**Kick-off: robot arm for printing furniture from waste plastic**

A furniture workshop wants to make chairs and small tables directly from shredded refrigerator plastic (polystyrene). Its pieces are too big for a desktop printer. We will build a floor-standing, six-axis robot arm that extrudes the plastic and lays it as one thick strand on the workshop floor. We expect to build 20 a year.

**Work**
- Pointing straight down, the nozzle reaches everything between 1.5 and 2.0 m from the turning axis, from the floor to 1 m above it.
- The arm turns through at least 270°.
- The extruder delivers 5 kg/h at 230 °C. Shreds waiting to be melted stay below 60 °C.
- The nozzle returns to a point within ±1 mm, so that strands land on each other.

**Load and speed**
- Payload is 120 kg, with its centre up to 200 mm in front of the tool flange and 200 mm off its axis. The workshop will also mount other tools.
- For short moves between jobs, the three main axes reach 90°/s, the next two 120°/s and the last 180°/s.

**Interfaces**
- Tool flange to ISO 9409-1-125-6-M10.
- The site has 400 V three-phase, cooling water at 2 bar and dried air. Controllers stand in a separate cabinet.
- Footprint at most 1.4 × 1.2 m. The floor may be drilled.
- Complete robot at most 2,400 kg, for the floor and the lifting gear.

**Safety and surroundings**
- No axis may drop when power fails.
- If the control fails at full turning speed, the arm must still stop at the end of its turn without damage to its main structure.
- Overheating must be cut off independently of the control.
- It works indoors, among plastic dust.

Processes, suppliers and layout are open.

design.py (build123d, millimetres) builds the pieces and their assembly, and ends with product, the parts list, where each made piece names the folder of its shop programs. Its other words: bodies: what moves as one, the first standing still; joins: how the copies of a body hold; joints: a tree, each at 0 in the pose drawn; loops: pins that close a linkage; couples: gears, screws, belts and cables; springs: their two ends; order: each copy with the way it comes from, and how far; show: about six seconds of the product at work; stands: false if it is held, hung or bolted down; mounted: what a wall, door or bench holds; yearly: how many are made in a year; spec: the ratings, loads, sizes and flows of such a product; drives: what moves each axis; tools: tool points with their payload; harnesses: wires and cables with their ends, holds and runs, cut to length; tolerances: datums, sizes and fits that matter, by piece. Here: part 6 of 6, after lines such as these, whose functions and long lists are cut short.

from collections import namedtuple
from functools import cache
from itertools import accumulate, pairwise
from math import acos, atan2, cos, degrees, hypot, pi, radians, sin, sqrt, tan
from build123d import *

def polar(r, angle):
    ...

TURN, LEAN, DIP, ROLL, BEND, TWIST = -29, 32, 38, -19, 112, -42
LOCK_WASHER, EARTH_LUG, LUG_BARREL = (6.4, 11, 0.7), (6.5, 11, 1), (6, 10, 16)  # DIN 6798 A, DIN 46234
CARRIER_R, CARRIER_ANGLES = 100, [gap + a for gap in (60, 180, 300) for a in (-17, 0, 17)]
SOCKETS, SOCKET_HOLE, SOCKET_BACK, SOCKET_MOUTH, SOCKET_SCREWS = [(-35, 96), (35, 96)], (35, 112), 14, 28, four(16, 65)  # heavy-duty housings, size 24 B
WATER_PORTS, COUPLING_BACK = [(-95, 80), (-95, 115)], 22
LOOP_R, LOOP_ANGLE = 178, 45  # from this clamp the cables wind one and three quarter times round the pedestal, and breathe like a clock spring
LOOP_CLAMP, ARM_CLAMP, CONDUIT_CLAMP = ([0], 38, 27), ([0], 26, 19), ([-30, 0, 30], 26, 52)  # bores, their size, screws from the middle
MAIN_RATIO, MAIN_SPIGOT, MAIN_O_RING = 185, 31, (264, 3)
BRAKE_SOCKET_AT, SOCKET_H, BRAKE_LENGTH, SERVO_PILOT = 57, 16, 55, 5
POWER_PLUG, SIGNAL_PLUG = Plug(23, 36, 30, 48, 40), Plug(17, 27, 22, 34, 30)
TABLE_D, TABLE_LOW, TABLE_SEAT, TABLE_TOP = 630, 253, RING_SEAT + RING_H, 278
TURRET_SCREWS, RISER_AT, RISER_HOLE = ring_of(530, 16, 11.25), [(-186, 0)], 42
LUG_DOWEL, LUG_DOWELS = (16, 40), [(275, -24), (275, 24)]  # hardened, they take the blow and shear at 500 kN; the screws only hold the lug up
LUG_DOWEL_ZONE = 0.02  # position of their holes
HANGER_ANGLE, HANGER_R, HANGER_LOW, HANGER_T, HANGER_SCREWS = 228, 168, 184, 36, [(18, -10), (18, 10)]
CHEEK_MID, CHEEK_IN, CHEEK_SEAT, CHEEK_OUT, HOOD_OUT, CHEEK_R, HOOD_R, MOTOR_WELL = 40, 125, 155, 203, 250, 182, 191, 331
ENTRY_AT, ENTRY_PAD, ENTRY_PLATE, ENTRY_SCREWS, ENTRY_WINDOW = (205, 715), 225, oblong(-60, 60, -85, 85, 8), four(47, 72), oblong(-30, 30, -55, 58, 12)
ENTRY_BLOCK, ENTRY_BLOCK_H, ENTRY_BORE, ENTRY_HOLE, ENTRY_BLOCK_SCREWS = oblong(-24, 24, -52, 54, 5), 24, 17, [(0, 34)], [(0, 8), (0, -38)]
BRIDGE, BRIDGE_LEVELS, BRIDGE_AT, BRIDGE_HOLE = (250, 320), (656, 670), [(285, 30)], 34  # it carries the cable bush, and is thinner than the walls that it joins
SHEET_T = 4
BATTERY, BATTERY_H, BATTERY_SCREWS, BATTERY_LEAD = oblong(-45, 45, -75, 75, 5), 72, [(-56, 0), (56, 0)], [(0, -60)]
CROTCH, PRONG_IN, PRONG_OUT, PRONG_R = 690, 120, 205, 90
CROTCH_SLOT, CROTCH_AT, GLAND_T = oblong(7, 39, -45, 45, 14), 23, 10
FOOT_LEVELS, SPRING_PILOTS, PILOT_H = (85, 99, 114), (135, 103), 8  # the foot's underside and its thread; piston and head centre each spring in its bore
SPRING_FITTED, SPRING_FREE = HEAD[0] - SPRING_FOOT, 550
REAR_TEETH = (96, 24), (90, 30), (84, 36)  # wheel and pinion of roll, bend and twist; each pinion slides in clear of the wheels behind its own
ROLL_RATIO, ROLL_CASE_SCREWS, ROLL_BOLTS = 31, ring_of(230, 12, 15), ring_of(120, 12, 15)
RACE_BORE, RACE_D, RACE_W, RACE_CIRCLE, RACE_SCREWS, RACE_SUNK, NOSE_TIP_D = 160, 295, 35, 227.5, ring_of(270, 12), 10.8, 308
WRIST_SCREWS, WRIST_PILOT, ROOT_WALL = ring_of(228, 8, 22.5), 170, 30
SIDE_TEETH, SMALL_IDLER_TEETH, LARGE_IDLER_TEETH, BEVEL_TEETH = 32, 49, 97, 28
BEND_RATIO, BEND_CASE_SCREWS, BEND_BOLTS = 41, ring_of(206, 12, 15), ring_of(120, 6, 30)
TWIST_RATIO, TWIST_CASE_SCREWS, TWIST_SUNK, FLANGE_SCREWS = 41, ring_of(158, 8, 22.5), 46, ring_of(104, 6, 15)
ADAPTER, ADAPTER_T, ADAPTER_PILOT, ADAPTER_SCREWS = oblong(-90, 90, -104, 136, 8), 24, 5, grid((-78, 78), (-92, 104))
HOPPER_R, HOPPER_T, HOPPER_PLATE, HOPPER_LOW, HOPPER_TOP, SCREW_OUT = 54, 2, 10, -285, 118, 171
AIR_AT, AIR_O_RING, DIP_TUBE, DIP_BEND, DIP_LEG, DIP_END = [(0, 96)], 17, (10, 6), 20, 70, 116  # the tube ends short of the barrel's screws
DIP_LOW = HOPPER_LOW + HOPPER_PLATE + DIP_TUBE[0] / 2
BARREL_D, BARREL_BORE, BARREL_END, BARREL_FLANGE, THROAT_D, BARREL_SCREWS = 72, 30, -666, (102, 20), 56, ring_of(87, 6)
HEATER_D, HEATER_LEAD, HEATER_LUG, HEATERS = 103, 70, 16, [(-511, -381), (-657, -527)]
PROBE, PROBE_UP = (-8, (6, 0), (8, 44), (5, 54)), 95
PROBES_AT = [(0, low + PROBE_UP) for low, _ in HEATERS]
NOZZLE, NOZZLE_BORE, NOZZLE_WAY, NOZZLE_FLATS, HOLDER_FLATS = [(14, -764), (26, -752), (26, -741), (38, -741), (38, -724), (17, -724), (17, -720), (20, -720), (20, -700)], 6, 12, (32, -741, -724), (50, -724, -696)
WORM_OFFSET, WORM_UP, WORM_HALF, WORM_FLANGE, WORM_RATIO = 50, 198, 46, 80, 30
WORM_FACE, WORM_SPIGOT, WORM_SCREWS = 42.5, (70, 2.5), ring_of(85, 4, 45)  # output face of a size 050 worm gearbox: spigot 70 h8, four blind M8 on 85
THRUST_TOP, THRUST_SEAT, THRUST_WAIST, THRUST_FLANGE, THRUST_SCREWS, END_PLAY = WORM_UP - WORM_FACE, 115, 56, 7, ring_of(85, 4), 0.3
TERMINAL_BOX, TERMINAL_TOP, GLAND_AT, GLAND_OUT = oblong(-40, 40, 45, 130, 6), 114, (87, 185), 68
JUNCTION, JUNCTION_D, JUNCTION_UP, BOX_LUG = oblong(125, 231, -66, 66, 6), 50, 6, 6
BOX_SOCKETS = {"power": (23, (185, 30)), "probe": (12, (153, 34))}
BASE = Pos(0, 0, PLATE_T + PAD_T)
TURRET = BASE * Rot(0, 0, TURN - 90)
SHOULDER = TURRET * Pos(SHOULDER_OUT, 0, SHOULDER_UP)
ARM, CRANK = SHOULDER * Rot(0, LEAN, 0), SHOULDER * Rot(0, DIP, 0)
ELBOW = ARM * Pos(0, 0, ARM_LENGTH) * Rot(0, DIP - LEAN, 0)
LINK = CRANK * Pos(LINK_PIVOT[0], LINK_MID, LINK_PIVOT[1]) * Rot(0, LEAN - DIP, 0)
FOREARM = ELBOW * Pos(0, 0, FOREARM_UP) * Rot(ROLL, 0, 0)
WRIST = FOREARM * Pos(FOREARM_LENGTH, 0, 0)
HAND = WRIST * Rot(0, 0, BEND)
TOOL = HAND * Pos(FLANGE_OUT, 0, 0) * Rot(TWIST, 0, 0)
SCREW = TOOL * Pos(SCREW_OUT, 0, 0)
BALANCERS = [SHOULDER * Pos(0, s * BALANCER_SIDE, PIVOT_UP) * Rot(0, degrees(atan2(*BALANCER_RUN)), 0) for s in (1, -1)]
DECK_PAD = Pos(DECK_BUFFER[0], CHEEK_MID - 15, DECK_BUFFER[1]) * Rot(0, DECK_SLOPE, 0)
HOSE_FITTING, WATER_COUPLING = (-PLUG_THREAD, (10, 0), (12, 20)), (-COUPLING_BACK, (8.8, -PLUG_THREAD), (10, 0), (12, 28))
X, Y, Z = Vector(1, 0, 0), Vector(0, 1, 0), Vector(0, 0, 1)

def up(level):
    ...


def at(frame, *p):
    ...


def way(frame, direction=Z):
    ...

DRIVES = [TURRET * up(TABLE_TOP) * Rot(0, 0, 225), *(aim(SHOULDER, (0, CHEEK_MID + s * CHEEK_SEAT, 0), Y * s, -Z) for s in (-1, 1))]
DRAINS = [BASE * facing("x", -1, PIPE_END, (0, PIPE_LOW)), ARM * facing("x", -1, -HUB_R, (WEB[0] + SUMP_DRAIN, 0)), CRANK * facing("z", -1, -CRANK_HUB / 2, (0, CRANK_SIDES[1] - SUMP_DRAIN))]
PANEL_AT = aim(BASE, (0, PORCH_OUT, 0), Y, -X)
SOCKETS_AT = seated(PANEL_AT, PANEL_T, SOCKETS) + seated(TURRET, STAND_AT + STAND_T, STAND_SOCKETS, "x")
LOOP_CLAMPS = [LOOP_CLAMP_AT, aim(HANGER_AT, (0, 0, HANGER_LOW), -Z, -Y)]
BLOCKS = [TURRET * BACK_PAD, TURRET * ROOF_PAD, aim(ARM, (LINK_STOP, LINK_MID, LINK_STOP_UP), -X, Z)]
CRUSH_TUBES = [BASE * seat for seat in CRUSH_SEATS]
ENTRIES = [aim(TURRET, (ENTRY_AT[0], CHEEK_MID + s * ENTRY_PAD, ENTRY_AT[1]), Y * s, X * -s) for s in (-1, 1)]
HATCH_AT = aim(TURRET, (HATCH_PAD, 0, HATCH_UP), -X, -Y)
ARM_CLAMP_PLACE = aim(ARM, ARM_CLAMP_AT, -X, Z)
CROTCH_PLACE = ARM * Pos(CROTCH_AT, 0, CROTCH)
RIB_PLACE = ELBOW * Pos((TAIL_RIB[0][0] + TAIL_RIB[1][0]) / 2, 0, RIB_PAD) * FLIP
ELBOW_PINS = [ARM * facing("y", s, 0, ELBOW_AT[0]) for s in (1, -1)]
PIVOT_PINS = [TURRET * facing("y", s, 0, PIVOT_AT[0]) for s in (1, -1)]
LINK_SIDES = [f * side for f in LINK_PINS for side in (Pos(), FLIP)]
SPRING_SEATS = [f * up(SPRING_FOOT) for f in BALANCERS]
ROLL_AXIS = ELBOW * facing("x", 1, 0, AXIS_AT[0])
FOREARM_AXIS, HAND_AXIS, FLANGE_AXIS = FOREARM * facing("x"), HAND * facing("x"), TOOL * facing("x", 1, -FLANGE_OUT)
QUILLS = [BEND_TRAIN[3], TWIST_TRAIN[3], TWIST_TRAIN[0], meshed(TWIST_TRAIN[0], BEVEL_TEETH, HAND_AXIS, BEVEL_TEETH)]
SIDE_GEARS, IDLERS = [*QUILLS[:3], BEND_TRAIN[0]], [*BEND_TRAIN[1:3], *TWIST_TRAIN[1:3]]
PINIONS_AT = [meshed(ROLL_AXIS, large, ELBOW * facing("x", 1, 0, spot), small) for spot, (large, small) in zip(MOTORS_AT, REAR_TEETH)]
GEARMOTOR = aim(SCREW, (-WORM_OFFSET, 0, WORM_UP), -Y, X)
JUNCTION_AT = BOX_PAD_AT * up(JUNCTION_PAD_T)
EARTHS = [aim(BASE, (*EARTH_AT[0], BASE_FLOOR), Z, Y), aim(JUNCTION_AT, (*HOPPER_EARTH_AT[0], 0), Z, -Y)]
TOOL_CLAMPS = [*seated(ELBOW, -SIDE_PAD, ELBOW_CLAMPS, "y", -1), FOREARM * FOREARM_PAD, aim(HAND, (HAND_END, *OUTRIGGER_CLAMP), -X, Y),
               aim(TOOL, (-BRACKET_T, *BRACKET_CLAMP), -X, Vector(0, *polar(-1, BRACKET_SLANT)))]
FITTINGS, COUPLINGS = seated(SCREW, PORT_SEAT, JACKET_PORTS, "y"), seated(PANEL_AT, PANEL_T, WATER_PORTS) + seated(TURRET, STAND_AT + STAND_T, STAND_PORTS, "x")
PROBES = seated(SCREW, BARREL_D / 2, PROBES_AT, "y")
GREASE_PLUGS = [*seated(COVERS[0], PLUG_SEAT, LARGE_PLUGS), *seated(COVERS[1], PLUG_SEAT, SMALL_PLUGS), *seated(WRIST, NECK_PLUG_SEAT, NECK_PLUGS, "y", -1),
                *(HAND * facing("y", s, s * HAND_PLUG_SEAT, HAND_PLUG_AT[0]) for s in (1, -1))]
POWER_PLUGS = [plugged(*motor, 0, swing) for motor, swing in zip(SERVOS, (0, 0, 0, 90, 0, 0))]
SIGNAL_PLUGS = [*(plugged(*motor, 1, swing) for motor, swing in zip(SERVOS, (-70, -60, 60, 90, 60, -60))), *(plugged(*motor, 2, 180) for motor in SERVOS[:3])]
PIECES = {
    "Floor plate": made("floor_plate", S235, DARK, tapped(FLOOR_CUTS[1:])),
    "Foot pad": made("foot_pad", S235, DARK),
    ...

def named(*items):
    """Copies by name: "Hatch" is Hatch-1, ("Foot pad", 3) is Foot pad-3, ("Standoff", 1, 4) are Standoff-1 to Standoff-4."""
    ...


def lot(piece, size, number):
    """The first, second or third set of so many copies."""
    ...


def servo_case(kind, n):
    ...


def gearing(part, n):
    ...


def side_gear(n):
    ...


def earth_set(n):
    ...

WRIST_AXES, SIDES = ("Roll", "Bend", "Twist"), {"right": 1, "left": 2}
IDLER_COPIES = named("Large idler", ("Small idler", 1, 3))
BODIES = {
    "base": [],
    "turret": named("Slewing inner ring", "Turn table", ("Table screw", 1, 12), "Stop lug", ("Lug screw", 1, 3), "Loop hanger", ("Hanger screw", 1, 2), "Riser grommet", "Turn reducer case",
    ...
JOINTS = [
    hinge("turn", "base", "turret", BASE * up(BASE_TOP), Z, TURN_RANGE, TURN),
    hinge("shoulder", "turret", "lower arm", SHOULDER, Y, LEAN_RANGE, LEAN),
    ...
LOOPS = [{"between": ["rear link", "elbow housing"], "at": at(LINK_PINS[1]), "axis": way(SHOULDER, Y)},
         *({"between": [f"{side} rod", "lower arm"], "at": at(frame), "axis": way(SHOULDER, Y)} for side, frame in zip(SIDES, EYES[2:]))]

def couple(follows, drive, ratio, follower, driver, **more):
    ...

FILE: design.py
# The wrist is coupled: the bend and twist motors also turn with the roll, and the twist motor with the bend; each couple names its main driver only
ROLL_STAGE, BEND_STAGE, TWIST_STAGE = (-large / small for large, small in REAR_TEETH)
COUPLES = [
    *(couple(f"{axis} rotor", axis, s * MAIN_RATIO, gearing("pinion", n), gearing("carrier", n), unit=True) for axis, n, s in (("turn", 1, -1), ("shoulder", 2, -1), ("elbow", 3, 1))),
    couple("roll input", "roll", -ROLL_RATIO, "Roll reducer input", "Roll reducer output", unit=True),
    couple("roll rotor", "roll input", ROLL_STAGE, "Roll pinion", "Roll wheel"),
    couple("bend input", "bend", -BEND_RATIO, "Bend reducer input", "Bend reducer output", unit=True),
    couple("idler 1", "bend input", -SIDE_TEETH / LARGE_IDLER_TEETH, "Large idler", ("Side gear", 4)),
    couple("idler 2", "idler 1", -LARGE_IDLER_TEETH / SMALL_IDLER_TEETH, "Small idler", "Large idler"),
    couple("bend quill", "idler 2", -SMALL_IDLER_TEETH / SIDE_TEETH, "Side gear", "Small idler"),
    couple("bend shaft", "bend quill", 1, "Hollow mitre gear", "Mitre gear"),
    couple("bend rotor", "bend shaft", BEND_STAGE, "Bend pinion", "Bend wheel"),
    couple("twist input", "twist", -TWIST_RATIO, "Twist reducer input", "Twist reducer output", unit=True),
    couple("centre quill", "twist input", -1, ("Mitre gear", 3), ("Mitre gear", 4)),
    couple("idler 3", "centre quill", -SIDE_TEETH / SMALL_IDLER_TEETH, ("Small idler", 2), ("Side gear", 3)),
    couple("idler 4", "idler 3", -1, ("Small idler", 3), ("Small idler", 2)),
    couple("twist quill", "idler 4", -SMALL_IDLER_TEETH / SIDE_TEETH, ("Side gear", 2), ("Small idler", 3)),
    couple("twist shaft", "twist quill", 1, ("Mitre gear", 5), ("Mitre gear", 2)),
    couple("twist rotor", "twist shaft", TWIST_STAGE, "Twist pinion", "Twist wheel"),
    couple("feed rotor", "screw", WORM_RATIO, "Feed rotor", "Worm wheel", unit=True),
]


MOTOR_TORQUE, OVERLOAD = {"Main": 30, "Wrist": 8}, 2.5


def drive(joint, kind, n, ratio, efficiency, limit, speed, **more):
    """Rated at what the motor gives through its gearing, or at the reducer's limit if that is less."""
    rated = min(int(MOTOR_TORQUE[kind] * abs(ratio) * efficiency), limit)
    return {"joint": joint, "by": named((f"{kind} servo stator", n), (f"{kind} servo rotor", n)), "rated": rated, "peak": int(OVERLOAD * rated), "speed": speed, "brake": True, **more}


def joined(how, host, *items):
    return [[copy, *named(host), how] for copy in named(*items)]


# Bearing rings that are not listed are sliding fits: they lie between shoulders, or float with their balls.
JOINS = [
    *joined("weld", "Floor plate", ("Foot pad", 1, 4)),  # MAG fillets
    *joined("weld", "Hopper back", "Hopper bottom", "Hopper shell", "Hopper lid", "Dip tube"),  # TIG
    *joined("weld", "Hopper bottom", "Dip tube"),
    *joined("weld", "Hopper shell", "Hopper bottom", "Hopper lid", "Box pad"),
    *joined("weld", "Hopper lid", "Filler neck"),
    *joined("weld", "Bend shaft tube", "Bend shaft tail", "Bend shaft nose"),
    *joined("weld", "Twist shaft tube", "Twist shaft tail", "Twist shaft nose"),
    *(j for n in (1, 2) for j in joined("weld", ("Balancer can", n), ("Can head", n)) + joined("press", ("Can head", n), ("Rod bush", n))),
    *(j for n in (1, 2, 3, 4) for j in joined("press", ("Balancer eye", n), ("Eye bearing outer", n)) + joined("press", ("Quill shaft", n), ("Quill bearing inner", n), ("Quill bearing inner", n + 4))),
    *([f"Idler bearing outer-{n}", copy, "press"] for n, copy in enumerate(IDLER_COPIES, 1)),
    *(j for n in (1, 2) for j in joined("press", ("Foot pad", 2 * n - 1), ("Foot dowel", n))),
    *joined("press", "Bearing cartridge", "Twist nose bearing outer"),
    *joined("press", "Tool adapter", ("Hopper dowel", 1, 2)),
    *joined("press", "Turn table", "Riser grommet", ("Turret dowel", 1, 2), ("Lug dowel", 1, 2)),
    *joined("press", "Turret", "Bridge grommet"),
    *joined("press", "Rear link", ("Link bearing cup", 1, 4), ("Link seal", 1, 4)),
    *joined("press", "Elbow housing", ("Elbow bearing cup", 1, 2), ("Elbow seal", 1, 2), ("Deck dowel", 1, 2)),
    *joined("press", "Roll reducer input", "Bend tail bearing outer"),
    *joined("press", "Twist shaft tail", "Twist tail bearing inner"),
    *joined("press", "Bend shaft nose", "Bend nose bearing inner"),
    *joined("press", "Twist shaft nose", "Twist nose bearing inner"),
    *joined("press", "Wrist body", "Body bearing outer", "Body seal"),
    *joined("press", "Tool flange", "Tool dowel"),
    *joined("press", "Feed shaft", "Cross pin", "Thrust bearing cone"),
    *joined("press", "Thrust housing", "Thrust bearing cup", "Feed seal"),
    *joined("clamp", "Barrel", ("Long heater", 1, 2)),
]


def put(frame, side, travel, *items):
    """One step for each item, all from the same side; a list of items goes in together."""
    return [{"put": named(*(item if isinstance(item, list) else [item])), "from": way(frame, side), "travel": travel} for item in items]


def steer(frame, path, *items):
    """The same along several straight moves, counted from the piece's place outward."""
    return [{"put": named(item), "path": [way(frame, move) for move in path]} for item in items]


def group(name, first, *steps):
    return [{"group": name, "steps": [{"put": named(*(first if isinstance(first, list) else [first]))}, *(s for part in steps for s in part)]}]


def rings(name, n=1):
    return [(f"{name} bearing outer", n), (f"{name} bearing inner", n)]


def reducer(axis, *steps):
    """The unit, with its O-rings laid in."""
    return group(f"{axis.lower()} reducer", [f"{axis} reducer {part}" for part in ("case", "output", "input")], *steps)

def main_drive_steps(n):
    f = DRIVES[n - 1]
    return [*group(f"main reducer {n}", [gearing("case", n), gearing("carrier", n)], put(f, -Z, 20, ("Carrier O-ring", n))),
            *put(f, Z, 260, f"@main reducer {n}", lot("Carrier bolt", len(CARRIER_ANGLES), n), ("Case O-ring", n), ("Motor mount", n), lot("Case screw", 16, n),
                 [("Grease nipple", n), ("Outlet plug", n), ("Main servo O-ring", n)]),
            *group(f"main servo {n}", [*servo_case("Main", n), ("Main servo rotor", n)], put(f, X, 100, ("Main key", n)), put(f, -Z, 80, gearing("pinion", n), ("Pinion screw", n))),
            *put(f, Z, 120, f"@main servo {n}"), *put(f, Z, 420, lot("Main servo screw", 4, n))]


def wrist_servo_steps(n):
    f = PINIONS_AT[n - 1]
    return [*group(f"wrist servo {n}", [*servo_case("Wrist", n), ("Wrist servo rotor", n)], put(f, X, 100, ("Motor key", n)), put(f, Z, 60, f"{WRIST_AXES[n - 1]} pinion"), put(f, X, 100, ("Set screw", n)),
                   put(f, Z, 110, ("Wrist servo O-ring", n))),
            *steer(ELBOW, [X * (-95 if n == 1 else -68), Z * 400], f"@wrist servo {n}"), *steer(ELBOW, [X * -260, Z * 400], lot("Wrist servo screw", 4, n))]


def quill_steps(n):
    f = QUILLS[n - 1]
    return [*group(f"quill {n}", ("Quill sleeve", n), put(f, -Z, 40, rings("Quill", n)), put(f, Z, 120, ("Quill shaft", n), rings("Quill", n + 4)), put(f, X, 50, [("Small key", n), ("Small key", n + 4)]),
                   put(f, -Z, 40, ("Mitre gear", n), ("Gear washer", n), ("Gear screw", n))),
            *put(f, Z, 170, f"@quill {n}", lot("Quill screw", 4, n))]


def idler_steps(n):
    f = IDLERS[n - 1]
    return [*put(f, Z, 60, ("Idler post", n)), *group(f"idler {n}", "Large idler" if n == 1 else ("Small idler", n - 1), put(f, Z, 30, rings("Idler", n), ("Idler circlip", n))),
            *put(f, Z, 70, f"@idler {n}", ("Idler washer", n), ("Idler screw", n))]


def balancer_steps(n):
    f, pin = BALANCERS[n - 1], PIVOT_PINS[n - 1]
    return [*put(pin, Z, 60, ("Balancer pin", n)),
            *group(f"piston {n}", ("Balancer rod", n), put(f, -Z, 50, ("Balancer piston", n), ("Jam screw", n)), [{"put": named(("Guide band", n)), "in_place": "wound"}]),
            *group(f"balancer {n}", ("Balancer can", n), put(f, Z, 40, ("Can head", n)),
                   put(f, -Z, 600, ("Rod bush", n), ("Outer spring", n), ("Inner spring", n), f"@piston {n}"),
                   put(f, -Z, 40, ("Can foot", n), ("Balancer eye", n)), put(f, Z, 40, ("Balancer eye", n + 2)), put(f, -X, 40, ("Lock screw", n + 4)),
                   put(pin, Z, 130, rings("Eye", n), rings("Eye", n + 2), [("Lock screw", n), ("Lock screw", n + 2)])),
            *put(pin, Z, 130, f"@balancer {n}", [("Pin washer", n), ("Pin washer", n + 2)], [("Pivot bolt", n), ("Eye screw", n)])]


def block_steps(n):
    return put(BLOCKS[n - 1], Z, 90, ("Block buffer", n), lot("Buffer screw", 2, n))


def supply_clamp_steps(n):
    return put(TOOL_CLAMPS[n - 1], Z, 60, ("Supply clamp", n), lot("Supply clamp screw", 2, n))


def joint_bearing_steps(name, frames):
    return [s for n, f in enumerate(frames, 1) for s in put(f, Z, 60, [(f"{name} bearing cup", n), (f"{name} bearing cone", n)], (f"{name} seal", n))]


ORDER = [
    {"put": named("Floor plate")},
    *put(BASE, Z, 130, ("Foot pad", 1, 4), ("Foot dowel", 1, 2), ("Levelling stud", 1, 4), ("Levelling nut", 1, 4), ("Anchor stud", 1, 4), ("Anchor nut", 1, 4)),
    *group("base", "Base", put(BASE, -Z, 190, "Drain pipe"), put(BASE, -X, 60, "Pipe clamp", "Drain plug"), put(BASE, -Z, 50, ("Pipe clamp screw", 1, 2))),
    *put(BASE, Z, 130, "@base"),
    *put(BASE, Z, 260, ("Base bolt", 1, 8), "Glide sheet", ("Glide sheet washer", 1, 2), ("Glide sheet screw", 1, 2), "Stop block", ("Stop screw", 1, 2)),
    *(s for n, f in enumerate(CRUSH_TUBES, 1) for s in put(f, Z, 70, ("Crush tube", n), ("Crush tube screw", n))),
    *put(PANEL_AT, Z, 40, "Connector panel", ("Panel screw", 1, 4), ("Base socket", 1, 2), ("Socket screw", 1, 8), ("Water coupling", 1, 2)),
    *put(BASE, Z, 260, "Loop clamp", ("Loop clamp screw", 1, 2), *earth_set(1), ["Slewing outer ring", "Slewing inner ring"], ("Ring screw", 1, 12)),
    *group("table", "Turn table", put(BASE, -Z, 30, ["Stop lug", "Loop hanger"]), put(BASE, Z, 60, ("Lug dowel", 1, 2), [("Lug screw", 1, 3), ("Hanger screw", 1, 2)], "Riser grommet", ("Turret dowel", 1, 2)),
           put(BASE, -Z, 70, ("Loop clamp", 2), ("Loop clamp screw", 3, 4))),
    *put(BASE, Z, 160, "@table", ("Table screw", 1, 12)),
    *main_drive_steps(1),
    *(s for f, plug in ((POWER_PLUGS[0], "Power plug"), (SIGNAL_PLUGS[0], "Signal plug"), (SIGNAL_PLUGS[6], ("Signal plug", 7))) for s in put(f, Z, 30, plug)),
    *group("stand", "Socket stand", put(TURRET, X, 50, ("Turret socket", 1, 2), ("Socket screw", 9, 16))),
    *put(BASE, Z, 480, "@stand"), *steer(TURRET, [Z * 25, Y * 150], ("Stand screw", 1, 2)), *put(TURRET, X, 80, ("Water coupling", 3, 4)),
    *put(BASE, Z, 480, "Turret"), *put(BASE, Z, 650, "Bridge grommet"), *put(TURRET * DECK_PAD, Z, 40, "Buffer"), *block_steps(1), *block_steps(2), *put(TURRET, Y, 30, "Hood screw"),
    *(s for n, spot in enumerate(TURRET_SCREWS, 1) for s in steer(TURRET, [Z * 45, Vector(spot)], ("Turret screw", n))),
    *group("lower arm", "Lower arm", block_steps(3), put(DRAINS[1], Z, 20, ("Drain plug", 2)), put(ARM, Z, 60, "Conduit gland", ("Gland screw", 1, 2))),
    *group("crank", "Crank", put(DRAINS[2], Z, 20, ("Drain plug", 3))), *put(BASE, Z, 480, "@crank"), *main_drive_steps(3),
    *put(ARM * Rot(0, 10, 0), Z, 520, "@lower arm"), *main_drive_steps(2),
    *group("elbow", "Elbow housing", *(put(f, Z, 60, ("Grease disc", n)) for n, f in enumerate(ELBOW_PINS, 1)), joint_bearing_steps("Elbow", ELBOW_PINS),
           put(ELBOW, -X, 30, ("Deck dowel", 1, 2)), put(ELBOW, -Z, 60, "Conduit clamp", ("Grease nipple", 5, 6)),
           put(ELBOW, -Y, 30, ("Grease nipple", 9)), reducer("Roll", put(ELBOW, -X, 80, rings("Bend tail"), "Roll case O-ring"), put(ELBOW, X, 20, "Output O-ring", "Pilot O-ring")),
           put(ELBOW, X, 180, "@roll reducer", ("Roll case screw", 1, 12), rings("Roll"), ("Roll bearing screw", 1, len(RACE_SCREWS)), "Forearm"), put(ELBOW, -X, 240, ("Forearm bolt", 1, len(ROLL_BOLTS))),
           steer(ROLL_AXIS, [X * 10, Z * -100], "Hub key"), put(ELBOW, -X, 100, "Roll wheel", "Roll circlip")),
    *put(ARM, Z, 220, "@elbow"), *put(ELBOW, Z, 30, ("Top pad bolt", 1, 4)),
    *(s for n, side in ((1, Y), (2, -Y)) for s in put(ELBOW, side, 30, lot("Side pad bolt", 4, n), lot("Tail pad bolt", 4, n))),
    *(s for n, f in enumerate(ELBOW_PINS, 1) for s in put(f, Z, 150, ("Elbow shim", n), ("Elbow pin", n), lot("Elbow pin screw", 6, n))),
    *group("link", "Rear link", put(LINK, X, 20, ("Grease nipple", 7, 8)), joint_bearing_steps("Link", LINK_SIDES), *(put(f, Z, 30, ("Link spacer", n)) for n, f in enumerate(LINK_SIDES[1::2], 1))),
    *put(ELBOW, -X, 240, "@link"), *put(SHOULDER, Y, 140, ("Link shim", 1, 2), ("Link pin", 1, 2), ("Link pin screw", 1, 8)),
    *put(SHOULDER, Y, 260, "Outer weight", ("Weight bolt", 1, 3)), *put(SHOULDER, -Y, 260, "Inner weight", ("Weight bolt", 4, 6)),
    *balancer_steps(1), *balancer_steps(2),
    *group("cartridge", "Bearing cartridge", put(FOREARM, X, 40, rings("Twist nose"), "Cartridge circlip")),
    *group("twist shaft", "Twist shaft tube", put(FOREARM, -X, 40, "Twist shaft tail"), put(FOREARM, X, 70, "Twist shaft nose", "@cartridge"),
           steer(ROLL_AXIS, [X * 6, Z * 40], ("Small key", 10)), put(FOREARM, X, 50, ("Mitre gear", 5), ("Gear washer", 9), ("Gear screw", 9))),
    *group("bend shaft", "Bend shaft tube", put(FOREARM, -X, 40, "Bend shaft tail"), put(FOREARM, X, 70, "Bend shaft nose", rings("Bend nose")),
           put(ROLL_AXIS, X, 40, ("Hub key", 3)), put(FOREARM, X, 50, "Hollow mitre gear", ("Bend circlip", 2))),
    *group("wrist body", "Wrist body", put(HAND, -Z, 50, rings("Body"), "Body seal"), quill_steps(4),
           reducer("Twist", put(HAND, -X, 50, "Twist case O-ring")),
           put(HAND, X, 80, "@twist reducer", ("Twist case screw", 1, 8), "Tool flange", ("Flange screw", 1, 6), "Tool dowel"), put(HAND, -X, 30, "Cap O-ring", "Wrist body cap", ("Body cap screw", 1, 4)),
           *(put(f, Z, 50, ("Plug ring", n + 9), ("Body plug", n)) for n, f in enumerate(GREASE_PLUGS[-2:], 1))),
    *group("wrist", "Wrist fork", put(WRIST, -X, 260, "@twist shaft"), put(WRIST, Z, 140, "Cartridge screw"), put(WRIST, -X, 1020, "@bend shaft", "Bearing retainer"), put(WRIST, -X, 120, ("Retainer screw", 1, 3)),
           put(WRIST, X, 400, "@wrist body"), reducer("Bend", put(WRIST, -Z, 80, "Bend case O-ring", ("Output O-ring", 2))),
           put(WRIST, Z, 130, "@bend reducer", ("Bend case screw", 1, 12), ("Bend bolt", 1, 6)), quill_steps(1), quill_steps(2), quill_steps(3),
           steer(SIDE_GEARS[3], [X * 10, Z * 50], ("Small key", 9)),
           *(put(f, Z, 50, *side_gear(n)) for n, f in enumerate(SIDE_GEARS, 1)), *(idler_steps(n) for n in (1, 2, 3, 4)),
           put(WRIST, Z, 40, "Large gasket", "Large cover", ("Cover screw", 1, 9), ("Plug ring", 1, 3), ("Cover plug", 1, 3), ("Crown screw", 1, 3)),
           put(WRIST, -Z, 40, "Small gasket", "Small cover", ("Cover screw", 10, 15), ("Plug ring", 4, 5), ("Cover plug", 4, 5)), put(WRIST, -Y, 70, ("Plug ring", 6, 9), ("Cover plug", 6, 9))),
    *put(FOREARM, X, 30, "Centring ring"), *put(FOREARM, X, 900, "@wrist"),
    *(s for n, spot in enumerate(WRIST_SCREWS, 1) for s in steer(FOREARM_AXIS, [Z * -42, Vector(spot)], ("Wrist screw", n))),
    *steer(ROLL_AXIS, [X * 10, Z * -80], ("Hub key", 2)), *put(ELBOW, -X, 90, "Bend wheel", "Bend circlip"),
    *steer(ROLL_AXIS, [X * 10, Z * -80], "Tail key"), *put(ELBOW, -X, 60, "Twist wheel", rings("Twist tail"), "Tail washer", "Tail screw"),
    *put(ELBOW, -X, 60, "Motor deck", ("Deck screw", 1, 6), [("Grease nipple", 4), ("Outlet plug", 4)]),
    *wrist_servo_steps(3), *wrist_servo_steps(2), *wrist_servo_steps(1),
    *(s for n in range(2, 7) for s in put(POWER_PLUGS[n - 1], Z, 160, ("Power plug", n), ("Signal plug", n))), *(s for n in (2, 3) for s in steer(DRIVES[n - 1], [X * 20, Z * 60], ("Signal plug", n + 6))),
    *(s for n, f in enumerate(ENTRIES, 1) for s in put(f, Z, 40, ("Entry plate", n), lot("Entry plate screw", 4, n), ("Entry plug", n), ("Cable entry", n), lot("Cable entry screw", 2, n))),
    *steer(ARM, [X * -30, Z * -12, X * -190, Vector(0, -70, 350), X * -800], "Arm clamp"), *put(ARM, -X, 200, ("Arm clamp screw", 1, 2)), *put(ELBOW, -Z, 60, ("Conduit clamp screw", 1, 2)),
    *group("hatch", "Hatch", put(HATCH_AT, -Z, 20, ("Standoff", 1, 4), "Backup board", ("Board screw", 1, 4)), put(HATCH_AT, Z, 90, "Battery box", ("Battery box screw", 1, 2))),
    *put(HATCH_AT, Z, 90, "@hatch", ("Hatch screw", 1, 4)),
    *group("screw", "Thrust housing", put(SCREW, -Z, 40, ["Thrust bearing cup", "Thrust bearing cone"], "Feed seal"), put(SCREW, -Z, 170, "Feed shaft"),
           put(SCREW, -Z, 50, "Extruder screw"), put(SCREW, Y, 50, "Cross pin"), put(SCREW, X, 60, "Drive key")),
    *group("extruder", "Hopper back", put(TOOL, X, 30, "Hopper bottom", "Dip tube", "Hopper shell"), put(TOOL, Z, 30, "Hopper lid", "Filler neck"), put(TOOL, Y, 50, "Box pad"),
           put(TOOL, -Z, 400, "Barrel", ("Barrel screw", 1, 6), "Upper jacket O-ring", "Jacket O-ring", "Water jacket", "Long heater", ("Long heater", 2), "Nozzle holder", "Nozzle"),
           put(TOOL, Y, 60, "Jacket screw", ("Hose fitting", 1, 2), ("Limit probe", 1, 2), *earth_set(2)),
           put(TOOL, X, 60, ("Heater screw", 1, 4)), put(TOOL, Z, 800, "@screw"),
           *(steer(SCREW, [Z * 16.2, Vector(spot) / 2, Z * 60], ("Thrust housing screw", n)) for n, spot in enumerate(THRUST_SCREWS, 1)),
           put(TOOL, Z, 150, ["Worm case", "Worm wheel", "Feed motor", "Feed rotor", "Fan cowl"], "Feed washer", "Feed shaft screw"),
           *(steer(SCREW, [Z * -17, Vector(spot[0], 0)], ("Gearmotor bolt", n)) for n, spot in enumerate(WORM_SCREWS, 1)),
           put(TOOL, Y, 80, "Junction box", ("Junction box screw", 1, 2))),
    *put(HAND, X, 40, "Conduit outrigger", ("Bracket screw", 3, 4)), *(s for n in (1, 2, 3, 4) for s in supply_clamp_steps(n)),
    *group("adapter", "Tool adapter", put(TOOL, -X, 30, "Conduit bracket", ("Bracket screw", 1, 2)), supply_clamp_steps(5)),
    *put(TOOL, X, 40, "@adapter", ("Tool screw", 1, 6), ("Hopper dowel", 1, 2), "Air O-ring"), *put(TOOL, Z, 30, "Air nipple"), *put(TOOL, X, 40, "@extruder"), *put(TOOL, X, 240, ("Hopper screw", 1, 4)),
    *put(BASE, -Y, 900, "Printed chair"),
]
SPRINGS = [{"copy": f"{size} spring-{n}", "from": [f"{side} rod", at(SPRING_SEATS[n - 1], 0, 0, step)], "to": [f"{side} can", at(SPRING_SEATS[n - 1], 0, 0, SPRING_FITTED - step)]}
           for side, n in SIDES.items() for size, step in (("Outer", 0), ("Inner", PILOT_H))]


# ---- Wiring
# The controller stands in a cabinet of its own and feeds the two base sockets:
#   motors    400 V three-phase from six servo amplifiers behind a breaker, 14 A for each main axis (4 x 4), 4 A for each wrist axis (6 x 0.75), 2.5 times that for seconds; first socket
#   brakes    90 V DC, 0.4 A each, from the brake relays; a cable of their own on the main axes, two cores of the motor cable on the wrist; first socket
#   encoders  5 V, 0.2 A each, and a serial pair to the axis card, which also reports the motor's thermal protector; second socket. The battery box gives them 6 V, 0.2 mA through the backup board
#   earth     a core to each motor and a wire to the base's own screw; first socket
#   stop      the buttons on the cabinet and the gate of the fence round the robot open the amplifiers' contactor and the brake relays, and the brakes close by spring
# The extruder's controller stands in that cabinet, on the same stop circuit. Its leads follow the arm's own to the elbow, then run in a conduit on the far side, one loop an axis, to the junction box
#   gearmotor 400 V three-phase, 1.5 A, from an inverter; heaters 230 V, 4.3 A each on two phases, from two fused solid-state relays, through the cut-out; earth to each and to the hopper; first socket
#   cut-out   in the junction box, on a steady 230 V of its own; it opens both heater lines if a limit probe reads 280 C or breaks, or if that supply fails; first socket
#   probes    two type J thermocouples on screened extension cable, with contacts of the same alloys all the way; second socket
#   water     1 l/min at 2 bar from a chiller, by the two couplings beside the sockets
# The loop round the turn axis is a harness of its own; the arm's plugs into it on the stand behind the turret's hatch.
def hold(copy, frame, place, along):
    return {"by": named(copy)[0], "at": at(frame, *place), "along": way(frame, along)}


def breakout(frame, place, along):
    return {"at": at(frame, *place), "along": way(frame, along)}


def plug_end(part, axis, plug, n):
    frame, name, kind = (POWER_PLUGS[n - 1], "Power", "M23 6") if plug is POWER_PLUG else (SIGNAL_PLUGS[n - 1], "Signal", "M17 8")
    motor = f"Main servo {part}-{axis}" if axis <= 3 else f"Wrist servo {part}-{axis - 3}"
    return {"on": motor, "drawn": f"{name} plug-{n}", "by": kind, "at": at(frame, plug.reach, 0, plug.rise), "out": way(frame, X), "keyed": "coded insert and axis label",
            "fitted_in_place": True}


def lead(copy, frame, place, out, by="lead", **more):
    return {"on": named(copy)[0], "by": by, "at": at(frame, *place), "out": way(frame, out), **more}


def clamped(copy, frame, clamp):
    return hold(copy, frame, (0, 0, clamp[1] / 2 + 4), X)


def socket_backs(prefix, holder, piece, first, **more):
    """The loop's ends behind a pair of sockets and a pair of water couplings."""
    return {**{prefix + name: {**lead(holder, SOCKETS_AT[first + k], (0, 0, -SOCKET_BACK), -Z, "heavy-duty", **more), "drawn": f"{piece}-{k + 1}", "amps": amps, "keyed": "coding pins", "fitted_in_place": True}
               for k, (name, amps) in enumerate(SOCKET_AMPS.items())},
            **{f"{prefix}water{k + 1}": lead(("Water coupling", first + k + 1), COUPLINGS[first + k], (0, 0, -COUPLING_BACK), -Z, "fitting", **more) for k in (0, 1)}}


def earth_ring(n):
    frame = EARTHS[n - 1] * up(LOCK_WASHER[2] + LUG_BARREL[0] / 2)
    return {"on": f"Earth screw-{n}", "drawn": f"Earth lug-{n}", "by": "ring M6", "at": at(frame, LUG_BARREL[2], 0, 0), "out": way(frame, X), "row": way(frame)}


def led(frame, *points):
    return [at(frame, *p) for p in points]


def tied(*via):
    return {"via": list(via), "cover": "ties"}


def cable(kind, start, end, first, cores, **more):
    """cores: net, pin at the far end, colour and amps; at the near end they take the pins from first on."""
    return {"kind": kind, "from": start, "to": end, "cores": [[net, str(first + k), str(pin), colour, amps] for k, (net, pin, colour, amps) in enumerate(cores)], **more}


def axis_cables(n):
    phases = [(f"{phase}{n}", pin, colour, 14 if n <= 3 else 4) for phase, pin, colour in (("U", 1, "black"), ("V", 2, "brown"), ("W", 6, "grey"))] + [("PE", 3, "green-yellow", 0)]
    brake = [(f"BRAKE{n}P", 4, "red", 0.4), (f"BRAKE{n}M", 5, "blue", 0.4)]
    motor = [cable("6x0.75 robot cable", "power", f"m{n}", 6 * n - 5, phases + brake)] if n > 3 else [
        cable("4x4 robot cable", "power", f"m{n}", 6 * n - 5, phases), cable("2x0.5 robot cable", "power", f"b{n}", 6 * n - 1, brake, d=4.5)]
    return [*motor, cable("4x0.25 screened robot cable", "signal", f"e{n}", 4 * n - 3, [("+5V", 1, "brown", 0.2), ("GND", 2, "white", 0.2), (f"SD{n}", 3, "green", 0.02), (f"NSD{n}", 4, "yellow", 0.02)]),
            cable("2x0.14 robot cable", "backup", f"e{n}", 2 * n - 1, [(f"BAT{n}", 5, "red", 0.001), ("GND", 6, "black", 0.001)], d=3)]


def hose(start, end):
    return {"kind": "PU hose", "d": 6, "from": start, "to": end}


def in_the_loop(onward):
    """The same cable, pin to pin from the base's socket to the plug pair."""
    cores = {"cores": [[net, pin, pin, colour, amps] for net, pin, _, colour, amps in onward["cores"]]} if "cores" in onward else {}
    return {**onward, "from": "base " + onward["from"], "to": onward["from"], **cores}


def probe_cores(n, first):
    return [(f"TC{n}P", first, "black", 0.001), (f"TC{n}M", first + 1, "white", 0.001)]


def shoulder_holds(n):
    side = 1 if n == 3 else -1
    return {f"entry{n}": hold(("Cable entry", n - 1), ENTRIES[n - 2], (*ENTRY_HOLE[0], SHEET_T + ENTRY_BLOCK_H / 2), Z),
            f"fan{n}": breakout(TURRET, (ENTRY_AT[0], CHEEK_MID + side * 285, ENTRY_AT[1] + ENTRY_HOLE[0][1]), Y * side)}


def shoulder_runs(n, length):
    side = 1 if n == 3 else -1
    return [tied("front", length, *led(TURRET, (215, CHEEK_MID + side * 130, 745)), f"entry{n}"), [f"entry{n}", 44, f"fan{n}"], [f"fan{n}", 250, f"m{n}"], [f"fan{n}", 340, f"e{n}"],
            [f"fan{n}", 310, *led(TURRET, (235, CHEEK_MID + side * 420, 790)), f"b{n}"]]


def wrist_holds(n, y):
    return {f"gland{n}": hold("Conduit gland", CROTCH_PLACE, (0, y, GLAND_T / 2), Z), f"rib{n}": hold("Conduit clamp", RIB_PLACE, (0, -y, CONDUIT_CLAMP[1] / 2 + 4), X)}


def conduit(*via):
    return {"via": list(via), "cover": "conduit 21"}


def wrapped(*via):
    return {"via": list(via), "cover": "spiral"}


def elbow_runs(n, y):
    return [["crotch", 165, f"gland{n}"], conduit(f"gland{n}", 326, *led(ARM, (40, y, 810)), *led(ELBOW, (0, y, 5)), f"rib{n}")]


SOCKET_AMPS = {"power": 40, "signal": 10}
CONDUITS = dict(zip((7, 5, 4), CONDUIT_CLAMP[0]))  # the extruder, bend with twist, and roll
FEED_CORES = [("FEED_U", 1, "black", 1.5), ("FEED_V", 2, "brown", 1.5), ("FEED_W", 3, "grey", 1.5), ("PE", 4, "green-yellow", 0)]
# The 8-pole M23 power insert has its leading earth at 2, the large contacts 1, 3 and 4, and the small ones A to D
TOOL_CORES = [("FEED_U", 1, "black", 1.5), ("FEED_V", 4, "brown", 1.5), ("FEED_W", 3, "grey", 1.5), ("PE", 2, "green-yellow", 0),
              ("HEAT1", "A", "red", 4.3), ("N", "B", "blue", 4.3), ("CUTOUT_L", "C", "violet", 0.05), ("HEAT2", "D", "orange", 4.3)]
ARM_CABLES = [*(c for n in range(1, 7) for c in axis_cables(n)),
              cable("8x0.75 robot cable", "power", "tool power", 38, TOOL_CORES),
              cable("4x0.22 screened type J thermocouple robot cable", "signal", "tool probe", 25, probe_cores(1, 1) + probe_cores(2, 3)),
              *(hose(f"water{n}", f"jacket{n}") for n in (1, 2))]
WIND, WIND_STEPS, WIND_LEVELS = TURN - 90 + HANGER_ANGLE - 720 - LOOP_ANGLE, 14, (45, 161)
LOOP_HARNESS = {
    "name": "Turn loop",
    "after": "Loop clamp-1",
    "ends": {
        **socket_backs("base ", "Connector panel", "Base socket", 0),
        **socket_backs("", "Socket stand", "Turret socket", 2, after="Water coupling-4"),
        "earth": earth_ring(1),
    },
    "holds": {
        "porch": breakout(BASE, (25, 240, 70), Vector(0.4, -1, -0.2)),
        "floor": clamped("Loop clamp", LOOP_CLAMPS[0], LOOP_CLAMP),
        "hanger": {**clamped(("Loop clamp", 2), LOOP_CLAMPS[1], LOOP_CLAMP), "after": "@table"},
        "riser": {**hold("Riser grommet", TURRET, (*RISER_AT[0], TABLE_TOP - 2), Z), "after": "@table"},
        "rise": breakout(TURRET, (-172, 50, 450), Vector(0.3, 0.7, 0.7)),
    },
    "runs": [
        ["base power", 130, "porch"], ["base signal", 145, "porch"], ["base water1", 140, "porch"], ["base water2", 150, "porch"], ["porch", 110, "earth"], tied("porch", 165, "floor"),
        {"via": ["floor", 1670, *led(BASE, *((*polar(LOOP_R - 4, LOOP_ANGLE + WIND * k / WIND_STEPS), WIND_LEVELS[0] + (WIND_LEVELS[1] - WIND_LEVELS[0]) * k / WIND_STEPS) for k in range(1, WIND_STEPS))), "hanger"],
         "cover": "braid"},
        tied("hanger", 215, "riser", 195, "rise"), ["rise", 165, "power"], tied("rise", 210, "signal"), ["rise", 245, "water1"], ["rise", 225, "water2"],
    ],
    "cables": [in_the_loop(c) for c in ARM_CABLES if c["from"] != "backup"],
    "wires": [["PE", "base power.37", "earth.1", "4 mm2 green-yellow"]],
}
ARM_HARNESS = {
    "name": "Arm",
    "after": "Wrist servo screw-1",
    "ends": {
        **{name: lead(("Turret socket", n), f, (0, 0, SOCKET_MOUTH), Z, "heavy-duty", row=way(TURRET), amps=amps, keyed="coding pins") for n, f, (name, amps) in zip((1, 2), SOCKETS_AT[2:], SOCKET_AMPS.items())},
        **{f"water{n}": lead(("Water coupling", n + 2), f, (0, 0, WATER_COUPLING[-1][1]), Z, "fitting") for n, f in enumerate(COUPLINGS[2:], 1)},
        **{f"m{n}": plug_end("stator", n, POWER_PLUG, n) for n in range(1, 7)},
        **{f"e{n}": plug_end("cap", n, SIGNAL_PLUG, n) for n in range(1, 7)},
        **{f"b{n}": plug_end("stator", n, SIGNAL_PLUG, n + 6) for n in range(1, 4)},
        "backup": {"board": "Backup board-1", "ref": "J2"},
        **{f"tool {name}": lead("Junction box", JUNCTION_AT, (u, JUNCTION[0][1] - SOCKET_H, v), -Y, by, after="Hopper screw-1") for (name, (_, (u, v))), by in zip(BOX_SOCKETS.items(), ("M23 8", "M12 4"))},
        **{f"jacket{n}": lead(("Hose fitting", n), f, (0, 0, HOSE_FITTING[-1][1]), Z, "fitting", after="Hopper screw-1") for n, f in enumerate(FITTINGS, 1)},
    },
    "holds": {
        "right": breakout(TURRET, (165, 110, 535), Vector(0.6, -1, 0.2)),
        "rear": breakout(TURRET, (-165, -60, 450), Z),
        "flank": breakout(TURRET, (20, -165, 540), X),
        "bridge": hold("Bridge grommet", TURRET, (*BRIDGE_AT[0], BRIDGE_LEVELS[1] - 8), Z),
        "front": breakout(TURRET, (200, -30, 570), Y),
        "hub": clamped("Arm clamp", ARM_CLAMP_PLACE, ARM_CLAMP),
        "crotch": breakout(ARM, (CROTCH_AT, 0, CROTCH - 150), Z),
        **shoulder_holds(2), **shoulder_holds(3),
        **{name: h for n, y in CONDUITS.items() for name, h in wrist_holds(n, y).items()},
        "fan4": breakout(ELBOW, (-285, 238, 195), Z),
        "fan5": breakout(ELBOW, (-140, 0, 39), -X),
        **{name: clamped(("Supply clamp", n), f, ARM_CLAMP) for n, (name, f) in enumerate(zip(("tail", "nose", "forearm", "wrist", "bracket"), TOOL_CLAMPS), 1)},
        "fan7": breakout(TOOL, (55, 132, 112), X),
    },
    "runs": [
        ["power", 130, "right"], ["signal", 160, "right"], ["water1", 315, "right"], ["water2", 290, "right"],
        tied("right", 160, "front", 155, "bridge"), tied("rear", 250, "flank", 245, "front"),
        ["backup", 160, "rear"], ["rear", 185, "m1"], ["flank", 185, "b1"], ["flank", 285, "e1"],
        *shoulder_runs(2, 315), *shoulder_runs(3, 405),
        {"via": ["bridge", 515, *led(SHOULDER, (-40, 30, -120)), "hub"], "cover": "braid"}, tied("hub", 440, "crotch"),
        *(run for n, y in CONDUITS.items() for run in elbow_runs(n, y)),
        wrapped("rib4", 520, *led(ELBOW, (-200, 45, 5), (-280, 90, 15), (-308, 102, 85), (-350, 125, 140), (-335, 190, 175)), "fan4"), ["fan4", 84, "m4"], ["fan4", 79, "e4"],
        wrapped("rib5", 38, "fan5"), ["fan5", 98, "m5"], ["fan5", 150, "e5"], ["fan5", 104, "m6"], ["fan5", 160, "e6"],
        wrapped("rib7", 565, *led(ELBOW, (-200, -45, 5), (-280, -90, 15), (-308, -102, 85), (-355, -120, 140), (-330, -180, 145)), "tail"),
        conduit("tail", 279, "nose"),
        conduit("nose", 1020, *led(ELBOW, (220, -190, 120), (480, -150, 20)), "forearm"),
        conduit("forearm", 1020, *led(WRIST, (-330, -70, -215), (-120, -70, -215)), *led(HAND, (135, 60, -210)), "wrist"),
        conduit("wrist", 1200, *led(HAND, (150, 310, -210), (260, 300, -250)), *led(TOOL, (-40, 230, -40), (-25, 157, 24)), "bracket"),
        wrapped("bracket", 210, *led(TOOL, (-25, 92, 100)), "fan7"), ["fan7", 185, "tool power"], ["fan7", 150, "tool probe"],
        *(["fan7", 545, *led(TOOL, (120, 140, 70), (x, 130, -200)), f"jacket{n}"] for n, x in ((1, 205), (2, 135))),
    ],
    "cables": ARM_CABLES,
}
BATTERY_HARNESS = {
    "name": "Battery",
    "after": "Battery box-1",
    "ends": {"cells": lead("Battery box", HATCH_AT, (*BATTERY_LEAD[0], SHEET_T), -Z), "board": {"board": "Backup board-1", "ref": "J1"}},
    "runs": [["cells", 135, *led(HATCH_AT, (0, -20, -50)), "board"]],
    "wires": [["BAT", "cells.1", "board.1", "AWG24 red", 0.01], ["GND", "cells.2", "board.2", "AWG24 black", 0.01]],
}
FEED_HARNESS = {
    "name": "Gearmotor",
    "ends": {"motor": lead("Feed motor", GEARMOTOR, (GLAND_OUT, *GLAND_AT), X), "box": lead("Junction box", JUNCTION_AT, (JUNCTION[1][0] - 20, JUNCTION[0][1], JUNCTION_D / 2), -Y)},
    "runs": [{"via": ["motor", 465, *led(TOOL, (285, -150, 265), (295, -50, 215), (235, 50, 160)), "box"], "cover": "grey sleeve"}],
    "cables": [cable("4x0.75 cable", "box", "motor", 1, FEED_CORES)],
}
EARTH_HARNESS = {
    "name": "Hopper earth",
    "ends": {"screw": earth_ring(2), "box": lead("Junction box", JUNCTION_AT, (JUNCTION[0][0], -30, 25), -X)},
    "runs": [["screw", 65, "box"]],
    "wires": [["PE", "box.1", "screw.1", "2.5 mm2 green-yellow"]],
}


def barrel_harness(name, n, kind, cores, u, length):
    """A lead from one side of a heater's lug up to the junction box."""
    level, x = sum(HEATERS[n - 1]) / 2, SCREW_OUT + 2 * u
    return {"name": f"{name} {n}",
            "ends": {"heater": lead(("Long heater", n), SCREW, (u, HEATER_LEAD, level), Y), "box": lead("Junction box", JUNCTION_AT, (x, JUNCTION[2][1], 10 + 14 * n), Y)},
            "runs": [["heater", length, *led(TOOL, (x, HEATER_LEAD + 36 + 14 * n, level + 60)), "box"]], "cables": [cable(kind, "box", "heater", 1, cores)]}


def limit_harness(n, length):
    return {"name": f"Limit probe {n}",
            "ends": {"probe": lead(("Limit probe", n), PROBES[n - 1], (0, 0, PROBE[-1][1]), Z), "box": lead("Junction box", JUNCTION_AT, (SCREW_OUT, JUNCTION[2][1], 10 + 14 * n), Y)},
            "runs": [["probe", length, *led(SCREW, (0, HEATER_LEAD + 36 + 14 * n, PROBES_AT[n - 1][1] + 60)), "box"]],
            "cables": [cable("2x0.22 screened type J thermocouple PTFE cable", "box", "probe", 1, probe_cores(n + 2, 1))]}


HARNESSES = [LOOP_HARNESS, ARM_HARNESS, BATTERY_HARNESS, FEED_HARNESS, EARTH_HARNESS, limit_harness(1, 385), limit_harness(2, 545), *(harness for n, length in ((1, 430), (2, 590)) for harness in (
    barrel_harness("Heater", n, "3x0.75 PTFE cable", [(f"HEAT{n}", 1, "brown", 4.3), ("N", 2, "blue", 4.3), ("PE", 3, "green-yellow", 0)], 8, length),
    barrel_harness("Thermocouple", n, "2x0.22 screened type J thermocouple PTFE cable", probe_cores(n, 1), -8, length)))]

AXIS_NAMES = "turn", "shoulder", "elbow", "roll", "bend", "twist", "screw"
TRACK = [((-4.6, 0, -0.2, 0.4, -0.2, 0.3, 0), 0.3), ((3.8, -22.4, 5.9, -1.5, -2.6, -5.8, 160), 0.7), ((7.4, -10.9, 3.5, 1.3, -3.6, -2.7, 240), 0.4), ((10.1, 2.5, -1.2, 4, -3.5, 2.5, 320), 0.4),
         ((-2.3, 9.3, -4.3, 2.2, 0.8, 4.6, 470), 0.6), ((-4.6, 0, -0.2, 0.4, -0.2, 0.3, 530), 0.3), ((-19.2, -3.3, 1.1, -1.3, 0.5, -1.4, 670), 0.6),
         ((-26.5, -15, -13.9, 16.5, -17.3, 17.6, 670), 0.6), ((60, -32, -38, 19, -80, 42, 720), 1.4), ((0, 0, 0, 0, 0, 0, 720), 1.4)]
SHOW = [{"move": dict(zip(AXIS_NAMES, values)), "seconds": seconds} for values, seconds in TRACK]

product = {
    "name": "Extrusion printing robot arm",
    "yearly": 20,
    "pieces": PIECES,
    "bodies": BODIES,
    "joins": JOINS,
    "joints": JOINTS,
    "loops": LOOPS,
    "couples": COUPLES,
    "springs": SPRINGS,
    "drives": [
        drive("turn", "Main", 1, MAIN_RATIO, 0.85, 4900, 90),
        drive("shoulder", "Main", 2, MAIN_RATIO, 0.85, 4900, 90),
        drive("elbow", "Main", 3, MAIN_RATIO, 0.85, 4900, 90),
        drive("roll", "Wrist", 1, ROLL_STAGE * ROLL_RATIO, 0.8, 980, 120),
        drive("bend", "Wrist", 2, BEND_STAGE * BEND_RATIO, 0.75, 784, 120, **{"with": "roll"}),
        drive("twist", "Wrist", 3, TWIST_STAGE * TWIST_RATIO, 0.7, 412, 180, **{"with": "bend"}),
        {"joint": "screw", "by": named("Feed motor", "Feed rotor"), "rated": 80, "peak": 140, "speed": 280},
    ],
    "tools": [{"on": "Tool flange-1", "at": at(TOOL), "payload_kg": 120}],
    "order": ORDER,
    "harnesses": HARNESSES,
    "show": SHOW,
    "spec": {"grams": 2080000, "volts": 400, "mates": [["Tool flange-1", "PCD 125"]], "hot": dict.fromkeys(named(("Long heater", 1, 2), "Nozzle holder", "Nozzle"), 230),
             "flows": [{"of": "polystyrene melt", "in": at(SCREW, 0, BARREL_BORE / 2 + 4, HOPPER_LOW + HOPPER_PLATE - 2), "out": at(SCREW, 0, 0, NOZZLE[0][1] + 2), "bore": 2},
                       {"of": "water with glycol and inhibitor", "bar": 2, "in": at(FITTINGS[0], 0, 0, 15), "out": at(FITTINGS[1], 0, 0, 15), "bore": 3},
                       {"of": "drying air", "in": at(TOOL, ADAPTER_T / 2, 0, ADAPTER[2][1] + 35), "out": at(TOOL, DIP_END - 3, 0, DIP_LOW), "bore": 4}]},
    # Both dowels of the stop lug take the blow, so neither has a slot: each pair of holes is finished in one clamping, and gauged.
    "tolerances": {name: {"features": [{"at": [u, v, level], "position": LUG_DOWEL_ZONE} for u, v in LUG_DOWELS]} for name, level in (("Turn table", TABLE_LOW + 10), ("Stop lug", TABLE_LOW - 10))},
    "stands": False,
    "mounted": named("Floor plate", "Printed chair", ("Anchor stud", 1, 4)),
}
